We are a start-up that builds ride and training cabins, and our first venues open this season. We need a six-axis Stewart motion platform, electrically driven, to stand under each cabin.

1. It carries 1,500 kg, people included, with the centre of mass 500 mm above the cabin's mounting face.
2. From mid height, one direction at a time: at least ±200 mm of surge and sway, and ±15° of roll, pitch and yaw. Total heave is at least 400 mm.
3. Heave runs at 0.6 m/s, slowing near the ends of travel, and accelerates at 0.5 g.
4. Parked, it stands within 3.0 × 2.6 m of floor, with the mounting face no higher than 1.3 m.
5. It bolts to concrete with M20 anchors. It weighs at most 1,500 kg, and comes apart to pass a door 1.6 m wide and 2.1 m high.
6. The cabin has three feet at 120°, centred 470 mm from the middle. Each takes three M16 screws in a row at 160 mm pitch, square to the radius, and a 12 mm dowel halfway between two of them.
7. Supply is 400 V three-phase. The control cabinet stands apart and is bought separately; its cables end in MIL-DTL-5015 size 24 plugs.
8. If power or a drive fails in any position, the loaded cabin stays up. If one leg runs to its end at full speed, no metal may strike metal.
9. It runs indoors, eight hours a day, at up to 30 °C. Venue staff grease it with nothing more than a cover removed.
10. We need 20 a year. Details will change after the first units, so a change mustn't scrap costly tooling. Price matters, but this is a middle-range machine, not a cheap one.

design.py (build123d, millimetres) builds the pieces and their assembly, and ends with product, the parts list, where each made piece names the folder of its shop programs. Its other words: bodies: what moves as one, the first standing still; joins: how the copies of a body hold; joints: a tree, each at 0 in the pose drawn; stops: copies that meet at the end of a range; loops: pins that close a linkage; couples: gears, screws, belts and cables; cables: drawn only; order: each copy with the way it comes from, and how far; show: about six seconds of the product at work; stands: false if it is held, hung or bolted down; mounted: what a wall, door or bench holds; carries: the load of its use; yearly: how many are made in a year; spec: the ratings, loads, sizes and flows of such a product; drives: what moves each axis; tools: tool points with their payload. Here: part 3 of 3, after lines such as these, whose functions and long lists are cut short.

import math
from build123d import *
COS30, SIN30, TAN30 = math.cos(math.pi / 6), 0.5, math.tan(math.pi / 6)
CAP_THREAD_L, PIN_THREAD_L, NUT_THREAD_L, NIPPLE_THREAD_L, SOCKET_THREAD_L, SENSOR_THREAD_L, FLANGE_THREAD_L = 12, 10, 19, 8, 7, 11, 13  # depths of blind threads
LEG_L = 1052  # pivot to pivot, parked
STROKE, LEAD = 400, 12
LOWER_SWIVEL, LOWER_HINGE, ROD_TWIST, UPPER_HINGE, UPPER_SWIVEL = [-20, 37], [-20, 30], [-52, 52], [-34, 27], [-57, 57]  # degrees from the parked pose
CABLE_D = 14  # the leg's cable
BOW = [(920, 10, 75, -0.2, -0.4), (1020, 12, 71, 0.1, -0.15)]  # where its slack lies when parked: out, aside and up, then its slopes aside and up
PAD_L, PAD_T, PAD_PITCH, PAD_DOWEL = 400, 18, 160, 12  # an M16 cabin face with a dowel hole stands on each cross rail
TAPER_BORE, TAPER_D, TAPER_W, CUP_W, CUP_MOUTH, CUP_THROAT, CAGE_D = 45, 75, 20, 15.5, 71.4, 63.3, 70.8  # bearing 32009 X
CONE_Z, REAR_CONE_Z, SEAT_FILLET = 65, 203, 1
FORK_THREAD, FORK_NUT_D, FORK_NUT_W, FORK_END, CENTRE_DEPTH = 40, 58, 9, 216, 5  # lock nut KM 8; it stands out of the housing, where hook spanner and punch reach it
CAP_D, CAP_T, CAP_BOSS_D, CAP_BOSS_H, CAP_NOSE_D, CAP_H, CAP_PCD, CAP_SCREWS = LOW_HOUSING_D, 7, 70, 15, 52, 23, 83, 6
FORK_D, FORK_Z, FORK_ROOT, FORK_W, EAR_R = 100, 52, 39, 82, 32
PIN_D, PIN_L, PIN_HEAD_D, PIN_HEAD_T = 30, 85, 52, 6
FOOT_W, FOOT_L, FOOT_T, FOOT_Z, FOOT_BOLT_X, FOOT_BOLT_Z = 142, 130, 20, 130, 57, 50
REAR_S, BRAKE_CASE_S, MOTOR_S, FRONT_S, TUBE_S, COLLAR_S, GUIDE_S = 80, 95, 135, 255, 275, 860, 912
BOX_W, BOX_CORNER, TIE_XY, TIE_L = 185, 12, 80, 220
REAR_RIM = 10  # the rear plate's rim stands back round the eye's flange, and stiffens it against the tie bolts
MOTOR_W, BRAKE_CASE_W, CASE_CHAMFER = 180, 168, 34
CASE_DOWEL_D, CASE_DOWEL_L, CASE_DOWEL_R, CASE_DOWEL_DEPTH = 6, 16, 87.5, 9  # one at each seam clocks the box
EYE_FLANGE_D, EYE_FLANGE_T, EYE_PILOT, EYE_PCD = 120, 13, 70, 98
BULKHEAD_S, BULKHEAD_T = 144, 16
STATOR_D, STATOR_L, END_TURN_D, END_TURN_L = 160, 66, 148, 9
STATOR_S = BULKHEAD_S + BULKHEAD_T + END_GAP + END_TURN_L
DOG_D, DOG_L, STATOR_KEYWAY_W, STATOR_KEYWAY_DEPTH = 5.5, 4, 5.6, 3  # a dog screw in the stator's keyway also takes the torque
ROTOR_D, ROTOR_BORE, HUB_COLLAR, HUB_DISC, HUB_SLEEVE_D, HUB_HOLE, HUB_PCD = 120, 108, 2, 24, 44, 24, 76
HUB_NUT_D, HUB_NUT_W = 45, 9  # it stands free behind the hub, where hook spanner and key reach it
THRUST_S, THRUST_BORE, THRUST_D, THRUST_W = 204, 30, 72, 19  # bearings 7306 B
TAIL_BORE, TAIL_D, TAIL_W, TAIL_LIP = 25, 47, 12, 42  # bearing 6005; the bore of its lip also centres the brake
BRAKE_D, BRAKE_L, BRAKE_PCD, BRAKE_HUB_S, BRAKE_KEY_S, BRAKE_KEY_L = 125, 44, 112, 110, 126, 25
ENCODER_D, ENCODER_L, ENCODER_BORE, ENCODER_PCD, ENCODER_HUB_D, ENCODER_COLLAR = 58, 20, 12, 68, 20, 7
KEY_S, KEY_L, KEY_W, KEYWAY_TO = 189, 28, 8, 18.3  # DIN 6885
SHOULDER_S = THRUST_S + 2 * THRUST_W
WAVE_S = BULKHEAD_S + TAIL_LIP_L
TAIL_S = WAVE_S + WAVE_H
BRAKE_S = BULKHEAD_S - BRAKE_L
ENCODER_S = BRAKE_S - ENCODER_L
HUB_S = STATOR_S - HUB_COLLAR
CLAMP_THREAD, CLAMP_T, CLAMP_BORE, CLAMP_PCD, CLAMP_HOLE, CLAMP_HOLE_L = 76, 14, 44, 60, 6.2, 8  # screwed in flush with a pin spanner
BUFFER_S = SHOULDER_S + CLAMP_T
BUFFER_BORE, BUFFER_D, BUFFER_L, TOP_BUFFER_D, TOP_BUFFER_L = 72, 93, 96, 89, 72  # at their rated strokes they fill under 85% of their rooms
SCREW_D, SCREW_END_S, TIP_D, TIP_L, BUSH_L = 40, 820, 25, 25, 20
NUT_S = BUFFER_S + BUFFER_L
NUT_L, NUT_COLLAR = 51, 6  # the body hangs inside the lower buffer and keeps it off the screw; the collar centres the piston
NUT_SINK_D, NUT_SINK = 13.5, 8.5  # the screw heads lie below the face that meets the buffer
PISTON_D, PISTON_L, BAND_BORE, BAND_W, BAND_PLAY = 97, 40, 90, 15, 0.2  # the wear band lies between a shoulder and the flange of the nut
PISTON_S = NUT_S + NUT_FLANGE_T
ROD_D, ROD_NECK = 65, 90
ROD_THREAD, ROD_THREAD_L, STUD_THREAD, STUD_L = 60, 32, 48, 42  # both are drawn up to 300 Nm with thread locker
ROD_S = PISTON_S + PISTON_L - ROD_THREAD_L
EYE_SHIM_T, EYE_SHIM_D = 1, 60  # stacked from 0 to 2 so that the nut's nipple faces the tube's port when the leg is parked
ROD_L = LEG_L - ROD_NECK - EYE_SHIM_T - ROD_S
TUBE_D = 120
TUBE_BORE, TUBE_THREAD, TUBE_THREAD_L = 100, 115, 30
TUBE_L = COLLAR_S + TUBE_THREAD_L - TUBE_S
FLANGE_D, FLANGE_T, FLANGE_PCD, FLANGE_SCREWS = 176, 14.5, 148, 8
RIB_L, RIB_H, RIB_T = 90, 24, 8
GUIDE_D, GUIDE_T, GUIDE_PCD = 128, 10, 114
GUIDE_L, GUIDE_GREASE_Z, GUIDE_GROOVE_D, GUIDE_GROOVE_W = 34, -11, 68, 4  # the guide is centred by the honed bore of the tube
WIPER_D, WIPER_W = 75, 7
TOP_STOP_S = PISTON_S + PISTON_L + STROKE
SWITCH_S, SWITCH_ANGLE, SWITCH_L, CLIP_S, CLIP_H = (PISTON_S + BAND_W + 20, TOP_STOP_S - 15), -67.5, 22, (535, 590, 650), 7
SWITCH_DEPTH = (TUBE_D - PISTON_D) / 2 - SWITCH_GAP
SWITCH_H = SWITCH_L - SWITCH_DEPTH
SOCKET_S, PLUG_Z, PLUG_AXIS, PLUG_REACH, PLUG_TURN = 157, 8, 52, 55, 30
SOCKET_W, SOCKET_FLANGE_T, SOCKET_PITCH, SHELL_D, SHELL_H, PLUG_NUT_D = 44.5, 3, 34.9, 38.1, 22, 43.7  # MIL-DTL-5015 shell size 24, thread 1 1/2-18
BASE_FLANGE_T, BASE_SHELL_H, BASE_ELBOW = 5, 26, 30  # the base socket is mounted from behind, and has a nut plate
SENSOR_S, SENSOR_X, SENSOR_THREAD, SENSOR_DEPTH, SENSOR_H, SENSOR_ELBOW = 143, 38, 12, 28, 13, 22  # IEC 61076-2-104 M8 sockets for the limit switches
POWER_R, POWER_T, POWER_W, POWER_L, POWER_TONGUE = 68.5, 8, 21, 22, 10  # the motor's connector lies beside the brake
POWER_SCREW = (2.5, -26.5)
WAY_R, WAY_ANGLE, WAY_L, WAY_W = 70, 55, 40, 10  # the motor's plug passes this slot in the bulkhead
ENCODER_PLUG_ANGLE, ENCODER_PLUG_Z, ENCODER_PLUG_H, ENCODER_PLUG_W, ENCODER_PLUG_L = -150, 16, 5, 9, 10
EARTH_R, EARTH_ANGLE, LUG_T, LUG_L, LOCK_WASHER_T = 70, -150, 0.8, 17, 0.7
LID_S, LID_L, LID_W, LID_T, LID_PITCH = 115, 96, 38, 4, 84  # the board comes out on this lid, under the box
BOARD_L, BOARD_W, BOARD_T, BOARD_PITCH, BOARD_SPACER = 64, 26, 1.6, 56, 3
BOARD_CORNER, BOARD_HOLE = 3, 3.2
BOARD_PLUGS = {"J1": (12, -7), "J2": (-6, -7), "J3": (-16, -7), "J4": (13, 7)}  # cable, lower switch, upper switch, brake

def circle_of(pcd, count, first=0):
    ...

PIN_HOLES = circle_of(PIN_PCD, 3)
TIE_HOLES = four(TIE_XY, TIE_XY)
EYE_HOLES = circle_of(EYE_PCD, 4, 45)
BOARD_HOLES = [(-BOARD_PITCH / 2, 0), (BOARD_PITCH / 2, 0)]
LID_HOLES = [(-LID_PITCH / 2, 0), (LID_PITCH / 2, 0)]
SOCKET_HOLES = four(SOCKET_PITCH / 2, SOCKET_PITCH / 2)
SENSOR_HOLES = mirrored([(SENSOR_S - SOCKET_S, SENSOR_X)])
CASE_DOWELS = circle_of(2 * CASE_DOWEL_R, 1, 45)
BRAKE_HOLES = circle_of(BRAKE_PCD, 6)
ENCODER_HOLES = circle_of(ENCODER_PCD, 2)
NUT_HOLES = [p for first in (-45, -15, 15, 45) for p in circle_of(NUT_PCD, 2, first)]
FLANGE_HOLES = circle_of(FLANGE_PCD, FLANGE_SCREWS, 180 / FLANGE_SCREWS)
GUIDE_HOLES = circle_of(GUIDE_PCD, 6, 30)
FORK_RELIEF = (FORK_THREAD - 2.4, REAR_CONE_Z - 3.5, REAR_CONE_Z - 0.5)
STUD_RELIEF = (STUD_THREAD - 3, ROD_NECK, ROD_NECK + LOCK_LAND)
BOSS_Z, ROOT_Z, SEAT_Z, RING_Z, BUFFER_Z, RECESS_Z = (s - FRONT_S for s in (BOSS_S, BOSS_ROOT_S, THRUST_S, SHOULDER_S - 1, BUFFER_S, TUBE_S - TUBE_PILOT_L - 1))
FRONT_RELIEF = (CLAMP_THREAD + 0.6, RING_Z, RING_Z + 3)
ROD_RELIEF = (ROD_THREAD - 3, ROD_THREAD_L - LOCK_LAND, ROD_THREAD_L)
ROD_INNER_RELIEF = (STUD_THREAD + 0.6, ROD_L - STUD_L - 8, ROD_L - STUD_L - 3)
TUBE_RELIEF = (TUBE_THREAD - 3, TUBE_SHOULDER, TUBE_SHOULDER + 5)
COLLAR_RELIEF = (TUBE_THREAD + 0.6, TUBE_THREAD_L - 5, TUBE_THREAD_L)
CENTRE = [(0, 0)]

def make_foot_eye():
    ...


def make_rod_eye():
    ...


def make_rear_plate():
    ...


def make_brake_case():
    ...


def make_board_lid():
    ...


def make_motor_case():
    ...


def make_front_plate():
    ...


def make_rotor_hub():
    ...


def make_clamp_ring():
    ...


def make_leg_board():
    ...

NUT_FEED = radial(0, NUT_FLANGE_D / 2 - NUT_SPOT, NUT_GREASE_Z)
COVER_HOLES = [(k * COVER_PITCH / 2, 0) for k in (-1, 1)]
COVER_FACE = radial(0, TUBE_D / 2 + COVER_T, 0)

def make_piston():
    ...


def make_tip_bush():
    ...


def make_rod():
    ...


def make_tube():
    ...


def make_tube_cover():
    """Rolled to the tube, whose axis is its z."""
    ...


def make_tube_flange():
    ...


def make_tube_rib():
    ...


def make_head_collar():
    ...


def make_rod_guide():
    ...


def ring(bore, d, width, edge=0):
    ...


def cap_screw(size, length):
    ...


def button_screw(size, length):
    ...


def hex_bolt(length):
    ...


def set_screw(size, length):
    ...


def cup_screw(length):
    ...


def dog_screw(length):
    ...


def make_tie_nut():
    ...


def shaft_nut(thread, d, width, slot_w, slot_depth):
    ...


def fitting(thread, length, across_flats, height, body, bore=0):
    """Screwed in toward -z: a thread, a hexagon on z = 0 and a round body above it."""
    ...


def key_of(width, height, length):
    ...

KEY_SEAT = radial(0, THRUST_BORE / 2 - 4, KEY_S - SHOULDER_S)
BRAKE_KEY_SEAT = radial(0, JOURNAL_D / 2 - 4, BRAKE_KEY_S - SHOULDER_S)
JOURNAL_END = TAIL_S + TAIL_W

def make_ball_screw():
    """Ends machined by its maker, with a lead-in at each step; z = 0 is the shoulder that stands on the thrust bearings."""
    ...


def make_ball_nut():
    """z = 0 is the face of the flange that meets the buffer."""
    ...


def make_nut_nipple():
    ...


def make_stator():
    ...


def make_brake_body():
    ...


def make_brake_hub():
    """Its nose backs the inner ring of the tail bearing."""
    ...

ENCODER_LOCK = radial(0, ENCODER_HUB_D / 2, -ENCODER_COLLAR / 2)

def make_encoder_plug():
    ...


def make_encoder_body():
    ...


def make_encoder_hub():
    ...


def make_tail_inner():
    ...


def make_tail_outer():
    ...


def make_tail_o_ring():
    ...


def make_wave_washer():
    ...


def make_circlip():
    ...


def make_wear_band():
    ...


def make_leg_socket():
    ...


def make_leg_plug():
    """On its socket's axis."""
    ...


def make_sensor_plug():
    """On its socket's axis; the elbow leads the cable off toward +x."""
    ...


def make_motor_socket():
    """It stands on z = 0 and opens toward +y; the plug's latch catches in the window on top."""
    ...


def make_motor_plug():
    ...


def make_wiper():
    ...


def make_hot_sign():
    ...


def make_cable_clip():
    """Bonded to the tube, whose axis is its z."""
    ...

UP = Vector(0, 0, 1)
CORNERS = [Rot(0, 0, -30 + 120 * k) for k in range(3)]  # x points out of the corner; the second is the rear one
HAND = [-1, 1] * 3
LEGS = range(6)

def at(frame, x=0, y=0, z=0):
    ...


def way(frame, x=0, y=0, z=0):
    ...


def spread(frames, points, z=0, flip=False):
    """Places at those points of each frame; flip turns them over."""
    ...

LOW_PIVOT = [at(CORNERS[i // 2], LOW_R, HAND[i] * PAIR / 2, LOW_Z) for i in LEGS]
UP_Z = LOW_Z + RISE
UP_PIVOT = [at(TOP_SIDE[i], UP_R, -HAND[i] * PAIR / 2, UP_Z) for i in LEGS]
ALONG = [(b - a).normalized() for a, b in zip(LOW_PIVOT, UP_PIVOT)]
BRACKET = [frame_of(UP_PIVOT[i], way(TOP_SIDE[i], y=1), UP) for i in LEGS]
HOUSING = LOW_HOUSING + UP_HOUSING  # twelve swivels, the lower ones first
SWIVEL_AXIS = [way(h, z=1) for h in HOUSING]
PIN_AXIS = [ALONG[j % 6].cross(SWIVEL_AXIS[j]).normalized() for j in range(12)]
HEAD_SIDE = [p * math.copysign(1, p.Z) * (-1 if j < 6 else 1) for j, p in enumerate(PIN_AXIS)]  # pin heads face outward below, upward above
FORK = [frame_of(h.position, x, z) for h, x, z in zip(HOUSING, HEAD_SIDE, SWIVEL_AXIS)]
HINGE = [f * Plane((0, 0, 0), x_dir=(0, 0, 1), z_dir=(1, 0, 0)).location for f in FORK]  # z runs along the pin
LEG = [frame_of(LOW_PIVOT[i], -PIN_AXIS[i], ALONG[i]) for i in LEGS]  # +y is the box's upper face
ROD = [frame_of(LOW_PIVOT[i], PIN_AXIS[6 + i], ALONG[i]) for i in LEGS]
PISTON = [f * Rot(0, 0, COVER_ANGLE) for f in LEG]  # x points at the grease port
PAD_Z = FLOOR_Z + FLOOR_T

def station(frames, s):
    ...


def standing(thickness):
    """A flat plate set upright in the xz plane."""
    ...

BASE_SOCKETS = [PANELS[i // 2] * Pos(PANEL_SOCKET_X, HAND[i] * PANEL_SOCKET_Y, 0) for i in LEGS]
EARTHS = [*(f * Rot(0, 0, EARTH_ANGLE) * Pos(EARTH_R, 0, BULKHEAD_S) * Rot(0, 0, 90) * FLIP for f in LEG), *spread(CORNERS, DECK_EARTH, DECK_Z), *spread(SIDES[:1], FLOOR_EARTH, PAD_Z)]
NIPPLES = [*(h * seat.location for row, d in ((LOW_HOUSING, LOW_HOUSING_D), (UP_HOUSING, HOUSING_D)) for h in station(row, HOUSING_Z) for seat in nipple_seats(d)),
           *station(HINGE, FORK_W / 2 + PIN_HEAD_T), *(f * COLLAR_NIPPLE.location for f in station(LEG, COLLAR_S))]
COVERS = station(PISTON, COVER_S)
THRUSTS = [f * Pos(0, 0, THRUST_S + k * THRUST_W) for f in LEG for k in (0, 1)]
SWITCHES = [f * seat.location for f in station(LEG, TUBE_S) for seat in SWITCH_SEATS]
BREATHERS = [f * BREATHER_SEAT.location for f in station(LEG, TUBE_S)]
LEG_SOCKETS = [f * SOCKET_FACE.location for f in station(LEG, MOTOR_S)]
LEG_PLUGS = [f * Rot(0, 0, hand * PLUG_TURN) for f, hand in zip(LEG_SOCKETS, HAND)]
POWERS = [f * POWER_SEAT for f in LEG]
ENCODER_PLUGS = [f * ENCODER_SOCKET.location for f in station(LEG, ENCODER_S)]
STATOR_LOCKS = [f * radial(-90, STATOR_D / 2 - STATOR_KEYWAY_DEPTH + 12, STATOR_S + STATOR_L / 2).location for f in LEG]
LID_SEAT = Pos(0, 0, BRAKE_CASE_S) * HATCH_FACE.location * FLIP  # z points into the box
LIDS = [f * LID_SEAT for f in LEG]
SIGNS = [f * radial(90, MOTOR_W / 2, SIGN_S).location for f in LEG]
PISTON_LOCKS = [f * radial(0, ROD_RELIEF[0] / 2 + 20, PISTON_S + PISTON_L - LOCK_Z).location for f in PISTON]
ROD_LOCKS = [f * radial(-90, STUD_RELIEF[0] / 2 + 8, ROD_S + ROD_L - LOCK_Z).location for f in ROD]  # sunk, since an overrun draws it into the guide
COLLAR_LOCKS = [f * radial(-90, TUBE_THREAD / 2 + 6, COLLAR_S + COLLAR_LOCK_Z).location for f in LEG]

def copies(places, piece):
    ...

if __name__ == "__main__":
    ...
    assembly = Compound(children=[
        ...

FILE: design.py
        *copies(spread(HINGE, PIN_HOLES, FORK_W / 2 + PIN_HEAD_T), cap_screw(5, 14)),  # Pin screw
        *copies(LEG, make_foot_eye()),  # Foot eye
        *copies(spread(LEG, EYE_HOLES, REAR_S - EYE_FLANGE_T, True), cap_screw(10, 25)),  # Eye screw
        *copies(station(LEG, REAR_S), make_rear_plate()),  # Rear plate
        *copies(station(LEG, BRAKE_CASE_S), make_brake_case()),  # Brake case
        *copies([f * Pos(*CASE_DOWELS[0], s - CASE_DOWEL_L / 2) for f in LEG for s in (BRAKE_CASE_S, MOTOR_S, FRONT_S)], ring(0, CASE_DOWEL_D, CASE_DOWEL_L, 0.6)),  # Case dowel

        *copies(station(LIDS, -LID_T), make_board_lid()),  # Board lid
        *copies(spread(LIDS, LID_HOLES, -LID_T, True), cap_screw(4, 12)),  # Lid screw
        *copies(spread(LIDS, BOARD_HOLES), ring(BOARD_HOLE, 6, BOARD_SPACER)),  # Board spacer
        *copies(station(LIDS, BOARD_SPACER), make_leg_board()),  # Leg board
        *copies(spread(LIDS, BOARD_HOLES, BOARD_SPACER + BOARD_T), cap_screw(3, 8)),  # Board screw
        *copies(station(LEG, MOTOR_S), make_motor_case()),  # Motor case
        *copies(SIGNS, make_hot_sign()),  # Hot sign
        *copies(spread(LEG_SOCKETS, SENSOR_HOLES), fitting(SENSOR_THREAD, 8, 15, 4, [(8, 4), (8, SENSOR_H, 0.5)])),  # Sensor socket
        *copies(spread(LEG_SOCKETS, SENSOR_HOLES), make_sensor_plug()),  # Sensor plug
        *copies(LEG_SOCKETS, make_leg_socket()),  # Leg socket
        *copies(spread(LEG_SOCKETS, SOCKET_HOLES, SOCKET_FLANGE_T), cap_screw(3, 8)),  # Socket screw
        *copies(LEG_PLUGS, make_leg_plug()),  # Leg plug
        *copies(POWERS, make_motor_socket()),  # Motor socket
        *copies(spread(POWERS, [POWER_SCREW], 2), cap_screw(3, 8)),  # Motor socket screw
        *copies(POWERS, make_motor_plug()),  # Motor plug
        *copies(station(LEG, STATOR_S), make_stator()),  # Stator
        *copies(STATOR_LOCKS, dog_screw(12)),  # Stator screw
        *copies(station(LEG, STATOR_S), ring(ROTOR_BORE, ROTOR_D, STATOR_L, 0.5)),  # Rotor
        *copies(station(LEG, HUB_S), make_rotor_hub()),  # Rotor hub
        *copies([f * KEY_SEAT.location for f in station(LEG, SHOULDER_S)], key_of(KEY_W, 7, KEY_L)),  # Hub key
        *copies(station(LEG, HUB_S - HUB_NUT_W), shaft_nut(THRUST_BORE, HUB_NUT_D, HUB_NUT_W, 5, 2)),  # Hub nut
        *copies(station(LEG, TAIL_S), make_tail_inner()),  # Tail bearing inner
        *copies(station(LEG, TAIL_S), make_tail_outer()),  # Tail bearing outer
        *copies(station(LEG, TAIL_S + TAIL_W / 2), make_tail_o_ring()),  # Tail O-ring
        *copies(station(LEG, WAVE_S), make_wave_washer()),  # Wave washer
        *copies(station(LEG, BRAKE_S), make_brake_body()),  # Brake body
        *copies(station(LEG, BRAKE_HUB_S), make_brake_hub()),  # Brake hub
        *copies([f * BRAKE_KEY_SEAT.location for f in station(LEG, SHOULDER_S)], key_of(KEY_W, 7, BRAKE_KEY_L)),  # Brake key
        *copies(spread(LEG, BRAKE_HOLES, BRAKE_S, True), cap_screw(6, 55)),  # Brake screw
        *copies(station(LEG, ENCODER_S), make_encoder_body()),  # Encoder body
        *copies(station(LEG, ENCODER_S), make_encoder_hub()),  # Encoder hub
        *copies([f * ENCODER_LOCK.location for f in station(LEG, ENCODER_S)], set_screw(3, 4)),  # Encoder set screw
        *copies(spread(LEG, ENCODER_HOLES, BRAKE_S - 2, True), cap_screw(3, 8)),  # Encoder screw
        *copies(ENCODER_PLUGS, make_encoder_plug()),  # Encoder plug
        *copies(station(LEG, FRONT_S), make_front_plate()),  # Front plate
        *copies(spread(LEG, TIE_HOLES, TUBE_S), hex_bolt(TIE_L)),  # Tie bolt
        *copies(spread(LEG, TIE_HOLES, REAR_S - REAR_RIM, True), make_tie_nut()),  # Tie nut
        *copies(THRUSTS, ring(THRUST_BORE, 47, THRUST_W, 0.5)),  # Thrust bearing inner
        *copies(THRUSTS, ring(47.4, THRUST_D, THRUST_W, 1)),  # Thrust bearing outer
        *copies(station(LEG, SHOULDER_S), make_clamp_ring()),  # Clamp ring
        *copies(station(LEG, BUFFER_S), ring(BUFFER_BORE, BUFFER_D, BUFFER_L, 1)),  # Lower buffer
        *copies(station(LEG, SHOULDER_S), make_ball_screw()),  # Ball screw
        *copies(station(LEG, SCREW_END_S), make_tip_bush()),  # Tip bush
        *copies(station(LEG, SCREW_END_S + BUSH_L + 0.05), make_circlip()),  # Circlip
        *copies(station(PISTON, NUT_S), make_ball_nut()),  # Ball nut
        *copies([f * NUT_FEED.location for f in station(PISTON, NUT_S)], make_nut_nipple()),  # Nut nipple
        *copies(spread(PISTON, NUT_HOLES, NUT_S + NUT_SINK, True), cap_screw(8, 25)),  # Nut screw
        *copies(station(PISTON, PISTON_S), make_piston()),  # Piston
        *copies([f * Rot(0, 0, 180) for f in station(PISTON, PISTON_S + BAND_PLAY)], make_wear_band()),  # Wear band
        *copies(PISTON_LOCKS, cup_screw(20)),  # Piston set screw
        *copies(station(ROD, ROD_S), make_rod()),  # Rod
        *copies(station(ROD, ROD_S + ROD_L), ring(STUD_THREAD + 0.2, EYE_SHIM_D, EYE_SHIM_T)),  # Eye shim
        *copies(spread(ROD, CENTRE, LEG_L, True), make_rod_eye()),  # Rod eye
        *copies(ROD_LOCKS, cup_screw(8)),  # Rod set screw
        *copies(COLLAR_LOCKS, set_screw(6, 6)),  # Collar set screw
        *copies(station(LEG, TUBE_S), make_tube()),  # Tube
        *copies(station(LEG, TUBE_S), make_tube_flange()),  # Tube flange
        *copies([f * Rot(0, 0, 90 * k) * Pos(TUBE_D / 2, 0, TUBE_S + FLANGE_T) * standing(RIB_T) for f in LEG for k in range(4)], make_tube_rib()),  # Tube rib
        *copies(spread(LEG, FLANGE_HOLES, TUBE_S + FLANGE_T), cap_screw(10, 25)),  # Flange screw
        *copies(COVERS, make_tube_cover()),  # Tube cover
        *copies(spread([f * COVER_FACE.location for f in COVERS], COVER_HOLES), button_screw(4, 8)),  # Cover screw
        *copies(SWITCHES, fitting(12, SWITCH_DEPTH, 17, 4, [(12, 4), (12, SWITCH_H, 1)])),  # Limit switch
        *copies(BREATHERS, fitting(12, 7, 17, 4, [(13, 4), (10, 9)])),  # Breather
        *copies([f * Rot(0, 0, SWITCH_ANGLE) * Pos(0, 0, s) for f in LEG for s in CLIP_S], make_cable_clip()),  # Cable clip
        *copies(station(LEG, COLLAR_S), make_head_collar()),  # Head collar
        *copies(station(LEG, GUIDE_S), make_rod_guide()),  # Rod guide
        *copies(spread(LEG, GUIDE_HOLES, GUIDE_S + GUIDE_T), cap_screw(8, 20)),  # Guide screw
        *copies(station(LEG, GUIDE_S + GUIDE_T - WIPER_W), make_wiper()),  # Wiper
        *copies(station(LEG, TOP_STOP_S), ring(BUFFER_BORE, TOP_BUFFER_D, TOP_BUFFER_L, 1)),  # Upper buffer
    ])


# ---------------------------------------------------------------- the product

def one(piece, i):
    return f"{piece}-{i + 1}"


def some(piece, i, count):
    """The i-th set of that many copies."""
    return [one(piece, i * count + k) for k in range(count)]


def each(i, *pieces):
    """The copies of set i; a piece given as (name, count) has that many in each set."""
    return [c for p in pieces for c in (some(p[0], i, p[1]) if isinstance(p, tuple) else [one(p, i)])]


def thread(male, d, pitch, low, high, x=0, y=0):
    return {"male": male, "d": d, "pitch": pitch, "from": [x, y, low], "to": [x, y, high]}


PAINT, BRIGHT = "#34364a paint", "steel"
TUBING, PLATE, C45, CRMO, ALLOY = "mild steel S235", "structural steel S355", "steel C45", "alloy steel 42CrMo4", "aluminium A356"


def made(material, finish, *names, **more):
    return {n: {"folder": n.lower().replace(" ", "_"), "material": material, "finish": finish, **more} for n in names}


def bought(what, material, finish, **grams):
    return {n.replace("_", " "): {"bought": what, "material": material, "finish": finish, "grams": g} for n, g in grams.items()}


PIECES = {
    **made(TUBING, PAINT, "Outer rail", "Side rail", "Inner rail", "Tie beam", "Long rail", "Short rail", "Cross rail", "Bearer"),
    **made(PLATE, PAINT, "Corner deck", "Anchor foot", "Inner foot", "Long gusset", "Short gusset", "Packer", "Splice plate", "Under plate", "Platform floor", "Cabin pad",
           "Lower housing", "Swivel housing", "Housing foot", "Saddle", "Cheek", "Bracket flange", "Tube", "Tube flange", "Tube rib", "Board lid", "Socket plate"),
    **made("steel DC01", PAINT, "Tube cover"),
    **made(CRMO, PAINT, "Fork shaft", "Foot eye", "Rod eye"),
    **made(C45, PAINT, "Housing cap", "Rear plate", "Head collar"),
    **made("ductile iron", PAINT, "Front plate"),
    **made(C45, "blackened steel", "Rotor hub", "Clamp ring", "Piston"),
    **made(PLATE, "blackened steel", "Cup spacer"),
    **made(C45, "chrome", "Rod"),
    **made("bearing steel 100Cr6", "blackened steel", "Hinge pin"),
    **made(ALLOY, "#2b2c38 paint", "Brake case", "Motor case"),
    **made("stainless steel 304", "stainless steel", "Cap shim"),
    **made("phosphor bronze", "bronze", "Rod guide"),
    **made("acetal (POM)", "white plastic", "Tip bush"),
    **made("FR4", "green", "Leg board"),
    # The clamp ring and every screw without a lock nut go in with medium thread locker, the earth screws dry on bare metal with a toothed washer
    **{n: {"bought": b} for n, b in {
        "Splice bolt": "ISO4017 M12x25", "Foot screw": "ISO4762 M12x25", "Bracket screw": "ISO4762 M12x25", "Dowel": "ISO2338 10x24",
        "Cap screw": "ISO4762 M5x16", "Pin screw": "ISO4762 M5x14", "Eye screw": "ISO4762 M10x25", "Board screw": "ISO4762 M3x8", "Brake screw": "ISO4762 M6x55",
        "Encoder screw": "ISO4762 M3x8", "Case dowel": "ISO2338 6x16", "Nut screw": "ISO4762 M8x25", "Flange screw": "ISO4762 M10x25", "Guide screw": "ISO4762 M8x20",
        "Lid screw": "ISO4762 M4x12", "Socket screw": "ISO4762 M3x8", "Earth screw": "ISO4762 M6x10", "Socket plate screw": "ISO4762 M8x16",
        "Collar set screw": "ISO4026 M6x6", "Encoder set screw": "ISO4026 M3x4", "Base socket screw": "ISO4762 M3x8", "Motor socket screw": "ISO4762 M3x8",
        "Cover screw": "ISO7380 M4x8", "Tail O-ring": "ORING 47x2"}.items()},
    **bought("frameless servo motor 160 x 66, 400 V 13 A, 21 Nm continuous in this box, 65 Nm peak, 3000 rpm, with thermistor", "steel", "copper", Stator=4900, Rotor=1100),
    **bought("ball screw 40 x 12 with preloaded flange nut and centring collar, ends machined", "steel", BRIGHT, Ball_screw=6100, Ball_nut=1350),
    **bought("spring-applied holding brake 125 x 44, 24 V 28 W, 35 Nm static", "steel", "blackened steel", Brake_body=3300, Brake_hub=210),
    **bought("absolute multiturn encoder, 12 mm hollow shaft, spring stator coupling, two-wire interface, 12 V 1 W", "aluminium", "black plastic", Encoder_body=130, Encoder_hub=30),
    **bought("tapered roller bearing 32009 X, 45 x 75 x 20", "steel", BRIGHT, Swivel_cup=115, Swivel_cone=225),
    **bought("angular contact ball bearing 7306 B-2RS, 30 x 72 x 19, sealed, universally matched", "steel", BRIGHT, Thrust_bearing_inner=120, Thrust_bearing_outer=220),
    **bought("deep-groove ball bearing 6005-2Z, 25 x 47 x 12", "steel", BRIGHT, Tail_bearing_inner=42, Tail_bearing_outer=38),
    **bought("needle bearing HK 3018 RS, 30 x 37 x 18", "steel", BRIGHT, Needle_bearing=37),
    **bought("bronze thrust washer 30 x 47 x 2", "bronze", "bronze", Thrust_washer=18),
    **bought("shaft seal 55 x 72 x 8, NBR", "rubber NBR", "black rubber", Swivel_seal=22),
    **bought("rod wiper 65 x 75 x 7/10, polyurethane in a steel case", "TPU", "black rubber", Wiper=22),
    **bought("polyester elastomer buffer ring 72 x 93 x 96, 55 Shore D, 1,460 J and 63 kN at 40 mm", "TPE", "#c8a040 rubber", Lower_buffer=313),
    **bought("polyester elastomer buffer ring 72 x 89 x 72, 55 Shore D, 870 J and 49 kN at 30 mm", "TPE", "#c8a040 rubber", Upper_buffer=186),
    **bought("split piston wear band 100 x 90 x 15, bronze-filled PTFE", "PTFE", "brown plastic", Wear_band=68),
    **bought("wave washer 40 x 46.5 x 0.5, four waves, 2.7 high when free, 130 N at 1.5", "spring steel", "blackened steel", Wave_washer=1.7),
    **bought("shim rings DIN 988 48 x 60, stacked to suit", "steel", BRIGHT, Eye_shim=8),
    **bought("funnel grease nipple DIN 3405 D1 M6", "steel", "zinc steel", Nut_nipple=2),
    **bought("circlip DIN 471 25 x 1.2", "spring steel", "blackened steel", Circlip=2),
    **bought("parallel key DIN 6885 A 8 x 7 x 28", "steel", BRIGHT, Hub_key=12),
    **bought("parallel key DIN 6885 A 8 x 7 x 25", "steel", BRIGHT, Brake_key=10),
    **bought("lock nut DIN 981 KM 8, M40 x 1.5", "steel", BRIGHT, Fork_nut=85),
    **bought("tab washer DIN 5406 MB 8", "steel", BRIGHT, Tab_washer=12),
    **bought("self-locking shaft nut KMK 6, M30 x 1.5", "steel", BRIGHT, Hub_nut=50),
    **bought("hexagon bolt DIN 931 M12 x 220, 8.8", "steel", "zinc steel", Tie_bolt=209),
    **bought("all-metal lock nut DIN 980 V M12", "steel", "zinc steel", Tie_nut=17),
    **bought("cup-point set screw ISO 4029 M8 x 20", "steel", "blackened steel", Piston_set_screw=5),
    **bought("cup-point set screw ISO 4029 M8 x 8", "steel", "blackened steel", Rod_set_screw=1.9),
    **bought("dog-point set screw ISO 4028 M8 x 12", "steel", "blackened steel", Stator_screw=3),
    **bought("grease nipple DIN 71412 A M6", "brass", "brass", Grease_nipple=3),
    **bought("sintered breather M12 x 1", "brass", "brass", Breather=14),
    **bought("inductive limit switch M12 x 22, flush, 3 mm range, 24 V 10 mA, PNP break contact, three-core side lead, with lock nut", "brass", "nickel", Limit_switch=25),
    **bought("bonded cable clip 20 x 24", "PA6", "white plastic", Cable_clip=4),
    **bought("hot-surface sign ISO 7010 W017, 50 mm, self-adhesive, for 120 C", "aluminium", "#f2c200 paint", Hot_sign=1.5),
    **bought("crimp ring terminal M6, 2.5 mm2", "copper", "nickel", Earth_lug=2),
    **bought("toothed lock washer DIN 6798 A 6.4, pressed flat", "spring steel", "zinc steel", Earth_lock_washer=0.4),
    **bought("nylon spacer 3.2 x 6 x 3", "PA6", "white plastic", Board_spacer=0.1),
    **bought("rear-mount socket MIL-DTL-5015 size 24 with nut plate, elbow and cable clamp, 4 power and 9 signal pins, 500 V 46 A, keyed, earthed shell", "aluminium", "black paint",
             Base_socket=190),
    **bought("flange socket MIL-DTL-5015 size 24, 4 power and 9 signal pins, 500 V 46 A, keyed", "aluminium", "nickel", Leg_socket=65),
    **bought("elbow plug MIL-DTL-5015 size 24, 500 V 46 A, keyed, with cable clamp", "aluminium", "nickel", Leg_plug=170),
    **bought("power socket, 3 poles, 600 V 45 A, keyed, with foot", "PA6", "white plastic", Motor_socket=9),
    **bought("power plug, 3 poles, 600 V 45 A, keyed, with latch", "PA6", "white plastic", Motor_plug=9),
    **bought("encoder plug, 2 poles, 50 V 2 A, keyed, friction lock", "PA6", "white plastic", Encoder_plug=0.5),
    **bought("panel socket M8, 3 poles, 60 V 3 A, keyed, M12 x 1.5", "brass", "nickel", Sensor_socket=12),
    **bought("elbow plug M8, 3 poles, 60 V 3 A, keyed", "TPU", "black plastic", Sensor_plug=6),
}
for name, threads in {
    "Fork shaft": [thread(True, FORK_THREAD, 1.5, FORK_RELIEF[2], FORK_END)],
    "Fork nut": [thread(False, FORK_THREAD, 1.5, 0, FORK_NUT_W)],
    "Ball screw": [thread(True, THRUST_BORE, 1.5, JOURNAL_END - SHOULDER_S, HUB_S + 3 - SHOULDER_S)],
    "Hub nut": [thread(False, THRUST_BORE, 1.5, 0, HUB_NUT_W)],
    "Front plate": [thread(False, CLAMP_THREAD, 1.5, FRONT_RELIEF[2], BUFFER_Z)],
    "Clamp ring": [thread(True, CLAMP_THREAD, 1.5, 0, CLAMP_T)],
    "Piston": [thread(False, ROD_THREAD, 2, NUT_COLLAR + 1, PISTON_L)],
    "Rod": [thread(True, ROD_THREAD, 2, 0, ROD_RELIEF[1]), thread(False, STUD_THREAD, 2, ROD_INNER_RELIEF[2], ROD_L)],
    "Rod eye": [thread(True, STUD_THREAD, 2, STUD_RELIEF[2], ROD_NECK + STUD_L)],
    "Tube": [thread(True, TUBE_THREAD, 2, TUBE_RELIEF[2], TUBE_L)],
    "Head collar": [thread(False, TUBE_THREAD, 2, 0, COLLAR_RELIEF[1])],
    "Brake body": [thread(False, 3, 0.5, 0, 8, x, -y) for x, y in ENCODER_HOLES],
    "Encoder hub": [{"male": False, "d": 3, "pitch": 0.5, "from": ENCODER_LOCK.origin, "to": at(ENCODER_LOCK.location, z=-4)}],
    "Grease nipple": [thread(True, 6, 1, 0, -5)],
    "Nut nipple": [thread(True, 6, 1, 0, -6)],
    "Ball nut": [{"male": False, "d": 6, "pitch": 1, "from": NUT_FEED.origin, "to": at(NUT_FEED.location, z=-NIPPLE_THREAD_L)}],
    "Breather": [thread(True, 12, 1, 0, -7)],
    "Limit switch": [thread(True, 12, 1, 0, -SWITCH_DEPTH)],
    "Sensor socket": [thread(True, SENSOR_THREAD, 1.5, 0, -8), thread(True, 8, 1, 4, SENSOR_H)],
    "Sensor plug": [thread(False, 8, 1, 6, SENSOR_H)],
    "Base socket": [thread(False, 3, 0.5, 0, -BASE_FLANGE_T, x, y) for x, y in SOCKET_HOLES],
    "Leg socket": [thread(True, SHELL_D, 1.41, PLUG_Z - 2, SHELL_H)],
    "Leg plug": [thread(False, SHELL_D, 1.41, PLUG_Z, SHELL_H)],
    "Tie bolt": [thread(True, 12, 1.75, 49 - TIE_L, -TIE_L)],
    "Tie nut": [thread(False, 12, 1.75, 0, 12)],
    "Piston set screw": [thread(True, 8, 1.25, 0, -20)],
    "Rod set screw": [thread(True, 8, 1.25, 0, -8)],
    "Stator screw": [thread(True, 8, 1.25, 0, DOG_L - 12)],
}.items():
    PIECES[name]["threads"] = threads
for name in ("Circlip", "Wave washer"):
    PIECES[name]["flexible"] = True


def put(names, source=UP, travel=50):
    return {"put": [names] if isinstance(names, str) else names, "from": source, "travel": travel}


def first(name):
    return {"put": [name]}


def welds(*pairs):
    """MAG fillet and flare welds; each pair is one copy and the copies that are welded to it."""
    return [[a, b, "weld"] for a, others in pairs for b in others]


def earthed(n):
    return [put(one(piece, n), way(EARTHS[n], z=1), 25) for piece in ("Earth lug", "Earth lock washer", "Earth screw")]


def nipple(n):
    return put(one("Grease nipple", n), way(NIPPLES[n], z=1), 10)


def corner(k):
    """Steps and joins of one welded corner of the base."""
    out, rail = way(CORNERS[k], x=1), one("Outer rail", k)
    sides, inner, deck, foot = some("Side rail", k, 2), one("Inner rail", k), one("Corner deck", k), one("Anchor foot", k)
    ribs, bearers = each(k, "Long gusset", ("Short gusset", 2)), some("Bearer", k, 2)
    steps = [first(rail), put(sides), put(inner), put(bearers), put(deck), put(foot, out), put(ribs)]
    joins = welds((rail, [*sides, *bearers, foot]), (inner, sides + bearers), (deck, [rail, inner, *sides, *bearers]), (foot, ribs), (rail, ribs))
    foot, ribs = one("Inner foot", k), some("Long gusset", 1 + k, 3)
    steps += [put(foot, -out), put(ribs)]
    joins += welds((inner, [foot, *ribs]), (foot, ribs))
    steps += [put(some("Dowel", k, 4), UP, 20), *earthed(6 + k)]
    joins += [[d, deck, "press"] for d in some("Dowel", k, 4)]
    return {"group": f"corner {k + 1}", "steps": steps}, joins


def swivel(j):
    """Steps and joins of one swivel: its welded housing, bearings, fork and cap."""
    z, housing, fork = SWIVEL_AXIS[j], one("Lower housing" if j < 6 else "Swivel housing", j % 6), one("Fork shaft", j)
    if j < 6:
        steps = [first(one("Housing foot", j)), put(housing)]
        joins = welds((housing, [one("Housing foot", j)]))
    else:
        saddle, cheeks, flange = one("Saddle", j - 6), some("Cheek", j - 6, 2), one("Bracket flange", j - 6)
        steps = [first(saddle), put(cheeks), put(flange), put(housing, way(HOUSING[j], y=1))]
        joins = welds((saddle, [housing, *cheeks]), (flange, cheeks))
    cups, cones = some("Swivel cup", j, 2), some("Swivel cone", j, 2)
    steps += [put(one("Swivel seal", j), -z, 15), put([cups[0], cones[0]], z, 150), put(one("Cup spacer", j), z, 135), put([cups[1], cones[1]], z, 30),
              put(fork, -z, 175), put(one("Tab washer", j), z, 20), put(one("Fork nut", j), z, 20), put(one("Cap shim", j), z, 15), put(one("Housing cap", j), z, 25),
              put(some("Cap screw", j, CAP_SCREWS), z, 25), nipple(2 * j), nipple(2 * j + 1)]
    joins += [[one("Swivel seal", j), housing, "press"], [cones[0], fork, "press"]]  # the cups and the rear cone slide in, and are clamped
    return {"group": f"swivel {j + 1}", "steps": steps}, joins


def needles(j):
    return [put(n, HEAD_SIDE[j] * side, 25) for n, side in zip(some("Needle bearing", j, 2), (-1, 1))]


def leg(i):
    """Steps and joins of one leg, with a swivel pinned to each end."""
    z, x, y, port, n = ALONG[i], way(LEG[i], x=1), way(LEG[i], y=1), way(PISTON[i], x=1), i + 1

    def c(piece):
        return one(piece, i)

    def group(name, *steps):
        return {"group": f"{name} {n}", "steps": list(steps)}

    inners, outers, ribs, dowels = some("Thrust bearing inner", i, 2), some("Thrust bearing outer", i, 2), some("Tube rib", i, 4), some("Case dowel", i, 3)
    clips = some("Cable clip", i, len(CLIP_S))
    parts = [
        group("piston", first(c("Piston")), put(c("Wear band"), -z, 20)),
        group("spindle", {"put": [c("Ball screw"), c("Ball nut")]}, put(c("Nut nipple"), port, 10), put(f"@piston {n}", z, 500), put(some("Nut screw", i, 8), -z, 35),
              put(c("Tip bush"), z, 30), {"put": [c("Circlip")], "in_place": "opened"}, put(c("Rod"), z, 480), put(c("Piston set screw"), port, 25)),
        group("rotor", first(c("Rotor hub")), put(c("Rotor"), z, 60)),
        # Nothing else is in the case until it has cooled from the shrinking
        group("motor", first(c("Motor case")), put(c("Stator"), z, 100), put(c("Stator screw"), -y, 16), put(c("Wave washer"), z, 115), put(c("Tail O-ring"), z, 115),
              put([c("Leg socket"), *some("Sensor socket", i, 2)], -y, 15), put(some("Socket screw", i, 4), -y, 25), *earthed(i),
              put(c("Motor socket"), -z, 25), put(c("Motor socket screw"), -z, 25), put(c("Motor plug"), y, 11)),
        group("brake case", first(c("Brake case")), put(dowels[0], -z, 12), put(dowels[1], z, 12)),
        group("rear", first(c("Rear plate")), put(c("Foot eye"), -z, 15), put(some("Eye screw", i, 4), -z, 30), *needles(i)),
        group("lid", first(c("Board lid")), put(some("Board spacer", i, 2), y, 10), put(c("Leg board"), y, 10), put(some("Board screw", i, 2), y, 15)),
        group("tube", first(c("Tube")), put(c("Tube flange"), -z, 25), *[put(r, z, 30) for r in ribs]),
        group("guide", first(c("Rod guide")), put(c("Wiper"), z, 15), put(c("Upper buffer"), -z, 15)),
        group("rod eye", first(c("Rod eye")), *needles(6 + i)),
    ]
    steps = [
        first(c("Front plate")), put(dowels[2], -z, 12), put([inners[0], outers[0]], z, 75), put([inners[1], outers[1]], z, 55), put(c("Clamp ring"), z, 35),
        put(c("Lower buffer"), z, 25), put(f"@spindle {n}", z, 290), put(c("Hub key"), x, 10), put(f"@rotor {n}", -z, 175), put(c("Hub nut"), -z, 105),
        # The tail bearing is pressed on by its inner ring; a sleeve on the journal then runs in the bulkhead's lip, and guides the stator over the magnets
        put([c("Tail bearing inner"), c("Tail bearing outer")], -z, 95), put(f"@motor {n}", -z, 190),
        put(c("Brake key"), x, 8), put([c("Brake body"), c("Brake hub")], -z, 85), put(some("Brake screw", i, 6), -z, 65),
        put([c("Encoder body"), c("Encoder hub")], -z, 35), put(some("Encoder screw", i, 2), -z, 12), put(c("Encoder set screw"), x, 10),
        put(c("Encoder plug"), way(ENCODER_PLUGS[i], z=1), 10), put(f"@brake case {n}", -z, 75), put(f"@rear {n}", -z, 35), put(some("Tie bolt", i, 4), z, 225),
        # The tie nuts are drawn up crosswise to 50 Nm above their running torque, for 25 kN each, and no further: the bolts stand outside the cases
        put(some("Tie nut", i, 4), -z, 20), put(f"@lid {n}", -y, 25), put(some("Lid screw", i, 2), -y, 15),
        put(f"@tube {n}", z, 700), put(some("Flange screw", i, FLANGE_SCREWS), z, 35), put(c("Head collar"), z, 110), put(c("Collar set screw"), -y, 12),
        put(f"@guide {n}", z, 150), put(some("Guide screw", i, 6), z, 25), put(c("Eye shim"), z, 10), put(f"@rod eye {n}", z, 55), put(c("Rod set screw"), way(ROD_LOCKS[i], z=1), 18),
        put(c("Breather"), way(BREATHERS[i], z=1), 12), nipple(36 + i), put(c("Tube cover"), port, 10), put(some("Cover screw", i, 2), port, 12),
        put([*some("Limit switch", i, 2), *clips], way(SWITCHES[2 * i], z=1), 12), put(some("Sensor plug", i, 2), -y, 12),
        put(c("Hot sign"), y, 10),
    ]
    joins = welds((c("Tube"), [c("Tube flange"), *ribs]), (c("Tube flange"), ribs))
    joins += [[c(a), c(b), how] for a, b, how in (
        ("Rotor", "Rotor hub", "glue"), ("Stator", "Motor case", "press"), ("Tail bearing inner", "Ball screw", "press"), ("Brake hub", "Ball screw", "press"),
        ("Motor plug", "Motor socket", "snap"), ("Encoder plug", "Encoder body", "press"), ("Wiper", "Rod guide", "press"),
        ("Lower buffer", "Front plate", "press"), ("Upper buffer", "Rod guide", "press"),
        ("Hot sign", "Motor case", "glue"))]
    joins += [[clip, c("Tube"), "glue"] for clip in clips]
    joins += [[d, c(seat), "press"] for d, seat in zip(dowels, ("Brake case", "Brake case", "Front plate"))]
    for j, eye, outward in ((i, "Foot eye", -z), (6 + i, "Rod eye", z)):
        across = way(FORK[j], y=1)
        steps += [put(f"@swivel {j + 1}", SWIVEL_AXIS[j], 80), put(some("Thrust washer", j, 2), across * math.copysign(1, across.dot(outward)), 60),
                  put(one("Hinge pin", j), HEAD_SIDE[j], 90), put(some("Pin screw", j, 3), HEAD_SIDE[j], 18), nipple(24 + j)]
        joins += [[b, c(eye), "press"] for b in some("Needle bearing", j, 2)]
    return [*parts, group("leg", *steps)], joins


ORDER, JOINS = [], []
for step, joined in [*map(corner, range(3)), *map(swivel, range(12))]:
    ORDER.append(step)
    JOINS += joined
for built, joined in map(leg, LEGS):
    ORDER += built
    JOINS += joined

LONG_RAILS, SHORT_RAILS, CROSS_RAILS, PADS = (some(n, 0, 3) for n in ("Long rail", "Short rail", "Cross rail", "Cabin pad"))
TOP_DOWELS = some("Dowel", 1, 12)
ORDER += [{"group": f"beam {k + 1}", "steps": [first(one("Tie beam", k)), put(some("Packer", k, 2))]} for k in range(3)]
# Each leg's cable comes made up, with its plug on one end and the base socket on the other
ORDER += [{"group": f"sockets {k + 1}", "steps": [first(one("Socket plate", k)), put(some("Base socket", k, 2), -UP, 35), put(some("Base socket screw", k, 8), UP, 12)]} for k in range(3)]
ORDER += [
    # When all welding is done, the three pads are milled to one plane in one setting, and then drilled and tapped
    {"group": "platform", "steps": [{"put": LONG_RAILS}, put(SHORT_RAILS, UP, 60), put(CROSS_RAILS, UP, 60), put("Under plate-1", -UP), put("Platform floor-1"), put(PADS),
                                    put(TOP_DOWELS, -UP, 20), *earthed(9)]},
    first("@corner 2"), put("@beam 2", UP, 80), put("@beam 3", UP, 80), put("@corner 1", way(CORNERS[0], x=1), 150), put("@corner 3", way(CORNERS[2], x=1), 150), put("@beam 1", UP, 80),
    put(some("Splice plate", 0, 6)), put(some("Splice bolt", 0, 24), UP, 30),
    # Each leg leans on a prop until its bracket is bolted; the props aren't drawn
    *[step for i in LEGS for step in (put(f"@leg {i + 1}", UP, 100), put(some("Foot screw", i, 4), UP, 40))],
    put("@platform", UP, 60), *[{"put": some("Bracket screw", i, 4), "path": [-UP * 30, way(BRACKET[i], y=-350)]} for i in LEGS],
    *[step for k in range(3) for step in (put(f"@sockets {k + 1}", UP, 130), put(some("Socket plate screw", k, 2), UP, 20))],
    *[put(one("Leg plug", i), way(LEG_PLUGS[i], z=1), 20) for i in LEGS],
]
for k in range(3):
    beside = [LONG_RAILS[k - 1], LONG_RAILS[k]]
    JOINS += welds((one("Tie beam", k), some("Packer", k, 2)), (SHORT_RAILS[k], beside), (CROSS_RAILS[k], beside))
JOINS += welds(("Under plate-1", LONG_RAILS + SHORT_RAILS + CROSS_RAILS), ("Platform floor-1", LONG_RAILS + SHORT_RAILS + PADS))
JOINS += [[d, "Under plate-1", "press"] for d in TOP_DOWELS]

FORK_SET = ("Fork shaft", ("Swivel cone", 2), "Tab washer", "Fork nut", "Hinge pin", ("Pin screw", 3), ("Thrust washer", 2))
HOUSING_SET = ("Swivel seal", ("Swivel cup", 2), "Cup spacer", "Cap shim", "Housing cap", ("Cap screw", CAP_SCREWS), ("Grease nipple", 2), ("Dowel", 2))
CYLINDER_SET = ("Tube", "Foot eye", ("Eye screw", 4), ("Needle bearing", 2), "Rear plate", "Brake case", ("Case dowel", 3), "Board lid", ("Lid screw", 2), ("Board spacer", 2),
                "Leg board", ("Board screw", 2), "Motor case", "Hot sign", ("Sensor socket", 2), ("Sensor plug", 2), "Leg socket", ("Socket screw", 4), "Leg plug", "Motor socket",
                "Motor socket screw", "Motor plug", "Earth lug", "Earth lock washer", "Earth screw", "Stator", "Stator screw", "Tail bearing outer", "Tail O-ring",
                "Wave washer", "Brake body",
                ("Brake screw", 6), "Encoder body", ("Encoder screw", 2), "Encoder plug", "Front plate", ("Tie bolt", 4), ("Tie nut", 4), ("Thrust bearing outer", 2),
                "Clamp ring", "Lower buffer", "Tube flange", ("Tube rib", 4), ("Flange screw", FLANGE_SCREWS), ("Limit switch", 2), "Breather",
                ("Cable clip", len(CLIP_S)), "Tube cover", ("Cover screw", 2), "Head collar", "Collar set screw", "Rod guide", ("Guide screw", 6), "Wiper", "Upper buffer")
SCREW_SET = ("Ball screw", "Rotor", "Rotor hub", "Hub key", "Hub nut", "Tail bearing inner", "Brake hub", "Brake key", "Encoder hub", "Encoder set screw",
             ("Thrust bearing inner", 2), "Tip bush", "Circlip")
ROD_SET = ("Rod", "Ball nut", "Nut nipple", ("Nut screw", 8), "Piston", "Wear band", "Piston set screw", "Eye shim", "Rod eye", "Rod set screw")
BODIES = {
    "base": some("Corner deck", 0, 3),
    "platform": ["Platform floor-1", "Under plate-1", *LONG_RAILS, *SHORT_RAILS, *CROSS_RAILS, *PADS, *each(9, "Earth lug", "Earth lock washer", "Earth screw"),
                 *[c for i in LEGS for c in each(6 + i, *HOUSING_SET) + each(i, "Swivel housing", "Saddle", ("Cheek", 2), "Bracket flange", ("Bracket screw", 4))]],
}
JOINTS, LOOPS, COUPLES, DRIVES, STOPS = [], [], [], [], []
# The closed box sheds 3.2 W/K: 150 W of motor loss at the rated torque and 28 W from the brake warm it by 56 K.
# The rated thrust, 9.9 kN, holds the load in any pose between the switches (9.6 kN); the brake holds 18 kN. At 0.5 g a leg takes 21.2 kN at most, and its rotor 7 kN more.
MOTOR_RATED, MOTOR_PEAK, MOTOR_RPM, EFFICIENCY = 21, 65, 3000, 0.9
THRUST_PER_NM = 2 * math.pi * 1000 / LEAD * EFFICIENCY

for i in LEGS:
    n, z = i + 1, ALONG[i]
    low, cylinder, screw, rod, high = (f"{b} {n}" for b in ("lower fork", "cylinder", "screw", "rod", "upper fork"))
    BODIES |= {low: [*each(i, *FORK_SET), one("Grease nipple", 24 + i)], cylinder: [*each(i, *CYLINDER_SET), one("Grease nipple", 36 + i)], screw: each(i, *SCREW_SET),
               rod: each(i, *ROD_SET) + some("Needle bearing", 6 + i, 2), high: [*each(6 + i, *FORK_SET), one("Grease nipple", 30 + i)]}
    JOINTS += [
        {"name": f"lower swivel {n}", "type": "hinge", "on": "base", "moves": low, "at": at(HOUSING[i], z=FOOT_Z), "axis": SWIVEL_AXIS[i] * HAND[i], "range": LOWER_SWIVEL},
        {"name": f"lower hinge {n}", "type": "hinge", "on": low, "moves": cylinder, "at": LOW_PIVOT[i], "axis": PIN_AXIS[i], "range": LOWER_HINGE},
        {"name": f"leg {n}", "type": "turn-slide", "on": cylinder, "moves": rod, "at": at(LEG[i], z=GUIDE_S + GUIDE_GREASE_Z), "axis": z, "range": {"slide": [0, STROKE], "turn": ROD_TWIST}},
        {"name": f"motor {n}", "type": "hinge", "on": cylinder, "moves": screw, "at": at(LEG[i], z=THRUST_S + THRUST_W), "axis": z},
        {"name": f"upper hinge {n}", "type": "hinge", "on": rod, "moves": high, "at": UP_PIVOT[i], "axis": PIN_AXIS[6 + i], "range": UPPER_HINGE},
    ]
    if i == 0:
        JOINTS.append({"name": "upper swivel 1", "type": "hinge", "on": high, "moves": "platform", "at": at(HOUSING[6], z=FOOT_Z), "axis": SWIVEL_AXIS[6], "range": UPPER_SWIVEL})
    else:  # the other five upper swivels close the loops, each at its two bearings
        LOOPS += [{"between": [high, "platform"], "at": at(HOUSING[6 + i], z=s), "axis": SWIVEL_AXIS[6 + i]} for s in (CONE_Z + TAPER_W / 2, REAR_CONE_Z - TAPER_W / 2)]
    # The rod isn't keyed: its two joints take the screw's torque. Its twist also moves the nut, 1.7 mm at most, which the controller allows for
    COUPLES.append({"follows": f"motor {n}", "drive": f"leg {n}.slide", "ratio": -360 / LEAD, "between": each(i, "Ball screw", "Ball nut"), "unit": True})
    DRIVES.append({"joint": f"leg {n}.slide", "by": each(i, "Stator", "Rotor"), "rated": round(MOTOR_RATED * THRUST_PER_NM, -2), "peak": round(MOTOR_PEAK * THRUST_PER_NM, -2),
                   "speed": MOTOR_RPM * LEAD / 60, "brake": True})
    # The switches trip 20 mm before the lower buffer and 15 before the upper. Over the last 60 mm before a switch the controller slows the leg to 200 mm/s, from which
    # the brake stops it in 10 mm; beyond a switch the drive only creeps. One leg that overruns at full speed, in the worst mix of strokes, brings 1,310 J down or 800 J up,
    # of which its rotor has 331 J. The buffers take that within their rated 40 and 30 mm, with room left to bulge and no metal touching. They are drawn at rest
    STOPS += [{"joint": f"leg {n}.slide", "at": 0, "between": each(i, "Ball nut", "Lower buffer")},
              {"joint": f"leg {n}.slide", "at": STROKE, "between": each(i, "Piston", "Upper buffer")}]


def run(body, frame, *stations):
    """Points of a cable as (x, y, z, heading x, y, z) in a frame."""
    return [[body, at(frame, *s[:3]), way(frame, *s[3:]).normalized()] for s in stations]


def hybrid_cable(i):
    """One free bow from the plug, between the forks and down through the deck, to the elbow of the base socket. It is slack in every mix of strokes."""
    bow = [(r, HAND[i] * y, z, 1, HAND[i] * aside, up) for r, y, z, aside, up in BOW]
    return [*run(f"cylinder {i + 1}", LEG_PLUGS[i], (-PLUG_REACH, 0, PLUG_AXIS, -1, 0, 0)), *run("base", CORNERS[i // 2], *bow),
            *run("base", BASE_SOCKETS[i], (-PLUG_REACH, 0, -BASE_ELBOW, 1, 0, 0))]


def leg_wiring(i):
    """Diameter, finish and points of the leads that stay on one cylinder."""
    face, wall = -MOTOR_W / 2, -BOX_W / 2

    def round_at(angle, r, s, along=0, outward=0, around=0):
        x, y = circle_of(2, 1, angle)[0]
        return (r * x, r * y, s, outward * x - around * y, outward * y + around * x, along)

    def from_socket(x, y, ahead):
        """From a pin of the leg socket to the room behind the bulkhead."""
        return [(x, face + 8, SOCKET_S - 3, 0, 1, -0.4), (x, y, BULKHEAD_S, ahead, 0.3, -1)]

    def from_sensor_socket(side):
        return [(side * SENSOR_X, face + 8, SENSOR_S, 0, 1, 0), round_at(-90 + side * 30, 69, MOTOR_S + 1, -1, -0.4, -side * 0.1)]

    def to_board(name, side, r, dx=0):
        """A slack turn beside the brake, so that the lid comes out with its plugs on."""
        x, y, s = at(LID_SEAT, BOARD_PLUGS[name][0] + dx, BOARD_PLUGS[name][1], BOARD_SPACER + BOARD_T)
        return [round_at(-90 + side * 50, r, LID_S + 2, -1), round_at(-90 + side * 38, r, LID_S - 13, 0, 0, -side), (x + side * 9, -66, s - 2, -side, -0.4, 0.4), (x, y, s, 0, -1, 0)]

    def to_sensor_plug(side):
        """Over the front plate and down the underside of the box."""
        return [(side * 14, wall - 3, TUBE_S, 0, 0, -1), (side * SENSOR_X, face - 6, STATOR_S + 45, 0, 0, -1), (side * SENSOR_X, face - SENSOR_ELBOW, SENSOR_S + SENSOR_ELBOW, 0, 0, -1)]

    def switch(s):
        return [round_at(SWITCH_ANGLE, TUBE_D / 2 + SWITCH_H - 4, s - 6, -1)]

    lug = (*at(LEG[i].inverse() * EARTHS[i], LUG_L, 0, 2.4), -SIN30, COS30, 0)
    leads = []
    for k, colour in enumerate(("brown", "black", "grey")):
        s, angle = BULKHEAD_S - 8 - 5 * k, WAY_ANGLE + 5 * k
        leads += [(2.6, colour, [*from_socket(7 - 3 * k, -72, 0.3), round_at(-65, 66, s, 0, 0, 1), round_at(-40, 68, s, 0, 0, 1), (POWER_R, -POWER_L, s, 0, 1, 0)]),
                  (2.6, colour, [(POWER_R, POWER_L - 2, s, 0, 1, 0), round_at(angle, WAY_R, BULKHEAD_S, 1), round_at(angle, WAY_R, STATOR_S - END_TURN_L, 1)])]
    leads += [
        (2.6, "green", [*from_socket(-7, -72, -0.4), round_at(-115, 66, BULKHEAD_S - 5, 0, 0, -1), lug]),
        (3.4, "grey", [*from_socket(-2, -72, 0), round_at(-68, 71, LID_S + 14, 0, 0, 1), *to_board("J1", 1, 72)]),
        *[(1.6, colour, [*from_socket(dx - 3, -70, -0.2), round_at(-120, 65, LID_S + 8 + 2 * dx, -0.6, 0, -1), round_at(ENCODER_PLUG_ANGLE + 2 * dx, 66, BRAKE_S + 3, -1),
                         round_at(ENCODER_PLUG_ANGLE + 2 * dx, 59, ENCODER_S + ENCODER_PLUG_Z, 0, -1),
                         round_at(ENCODER_PLUG_ANGLE + 3 * dx, (ENCODER_D + ENCODER_PLUG_L) / 2, ENCODER_S + ENCODER_PLUG_Z, 0, -1)])
          for dx, colour in ((-1, "orange"), (1, "white"))],
        *[(1.6, colour, [round_at(-42 + 2 * dx, BRAKE_D / 2, LID_S + 11, -0.3, 1), *to_board("J4", 1, 68.5 + dx, dx)]) for dx, colour in ((-1, "red"), (1, "blue"))],
        (2.5, "grey", [*from_sensor_socket(1), round_at(-90, 68, LID_S + 15, 0, 0, -1), round_at(-122, 68, LID_S + 15, 0, 0, -1), *to_board("J2", -1, 68)]),
        (2.5, "grey", [*from_sensor_socket(-1), *to_board("J3", -1, 72.5)]),
        (3.5, "grey", [*switch(SWITCH_S[0]), *to_sensor_plug(1)]),
        (3.5, "grey", [*switch(SWITCH_S[1]), *[round_at(SWITCH_ANGLE, TUBE_D / 2 + r, s, -1) for r, s in ((2.5, SWITCH_S[1] - 70), (CLIP_H / 2, CLIP_S[-1] + 14), (CLIP_H / 2, CLIP_S[0] - 14))],
                       round_at(-86, TUBE_D / 2 + 2.5, CLIP_S[0] - 80, -1, 0, -0.25), round_at(-100, TUBE_D / 2 + 4, SWITCH_S[0] + 4, -1, 0.1), *to_sensor_plug(-1)]),
    ]
    return [{"d": d, "finish": f"{colour} plastic", "through": run(f"cylinder {i + 1}", LEG[i], *points)} for d, colour, points in leads]


def pose(seconds, heave=0, surge=0, sway=0, roll=0, pitch=0, yaw=0):
    move = Pos(sway, surge, UP_Z + heave) * Rot(pitch, roll, yaw) * Pos(0, 0, -UP_Z)
    return {"move": {f"leg {i + 1}.slide": round((at(move, *UP_PIVOT[i]) - LOW_PIVOT[i]).length - LEG_L) for i in LEGS}, "seconds": seconds}


MID = 260  # heave at half stroke

product = {
    "name": "Six-axis electric motion base, 1,500 kg",
    "yearly": 20,
    "pieces": PIECES,
    "bodies": BODIES,
    "joins": JOINS,
    "joints": JOINTS,
    "loops": LOOPS,
    "couples": COUPLES,
    "stops": STOPS,
    "drives": DRIVES,
    "tools": [{"on": "Platform floor-1", "at": [0, 0, PAD_Z + PAD_T], "payload_kg": 1500}],
    # Rails, all from the cabinet, which stands apart; each leg has one hybrid cable (4 x 2.5 mm2 and 5 shielded pairs, 365 mm between its clamps) from the socket on its corner to its plug:
    #   400 V three-phase, one servo drive and 16 A breaker a leg: 13 A rated, 40 A for a second -> base and leg socket, 46 A -> motor socket and plug, 45 A -> stator
    #   Earth: the cable's fourth core -> a lead from the leg socket to the screw in the motor case; each corner and the platform have a screw for the site's bonding lead
    #   24 V, 1.2 A a leg behind a 2 A fuse and the safety relay -> J1 of the leg board, where it divides:
    #     1.15 A -> the board's high-side switch, which the safety relay turns on -> J4 -> brake coil -> the low-side switch, which the drive's brake output turns on.
    #       Either alone closes the brake; both are 100 V parts, behind a 25 V clamp. The coil's low end is read back through J1: before each ride the high side goes on
    #       alone and off again, and unless the read-back rises and falls with it, the legs stay parked
    #     30 mA -> fuse -> J2 and J3 -> sensor sockets and plugs -> the two limit switches, whose outputs return through J1 to the drive's limit inputs
    #   12 V encoder supply and data on one pair, 0.1 A, from the drive's feedback input -> two leads from the leg socket to the encoder plug
    #   The motor's thermistor is read through the encoder; its two wires aren't drawn
    #   The stop button, the gate of the fence round the machine, a drive's fault and a limit switch that opens in a ride trip the safety relay, which latches:
    #   the drives stop, both brake channels and the 24 V rail drop, the brakes close, and then torque is cut.
    "cables": [{"d": CABLE_D, "finish": "black rubber", "through": hybrid_cable(i)} for i in LEGS] + [lead for i in LEGS for lead in leg_wiring(i)],
    "order": ORDER,
    "show": [pose(1, MID), pose(0.8, MID, pitch=19), pose(0.9, MID - 10, roll=19), pose(0.9, MID, yaw=19), pose(0.8, MID, surge=230), pose(0.8, MID, sway=230), pose(0.8, 470), pose(1.4)],
    "carries": [{"on": PADS, "newtons": 14700}],
    "stands": False,
    "mounted": some("Anchor foot", 0, 3) + some("Inner foot", 0, 3),
    "spec": {
        "grams": 1200000,
        "size": [2700, None, None],
        "volts": 400,
        "mates": [[pad, "M16"] for pad in PADS],
        "loads": [{"joint": "leg 1.slide", "newtons": 21200}],  # at 0.5 g in the worst mix of strokes, with the load's centre 500 mm above the pads
    },
}
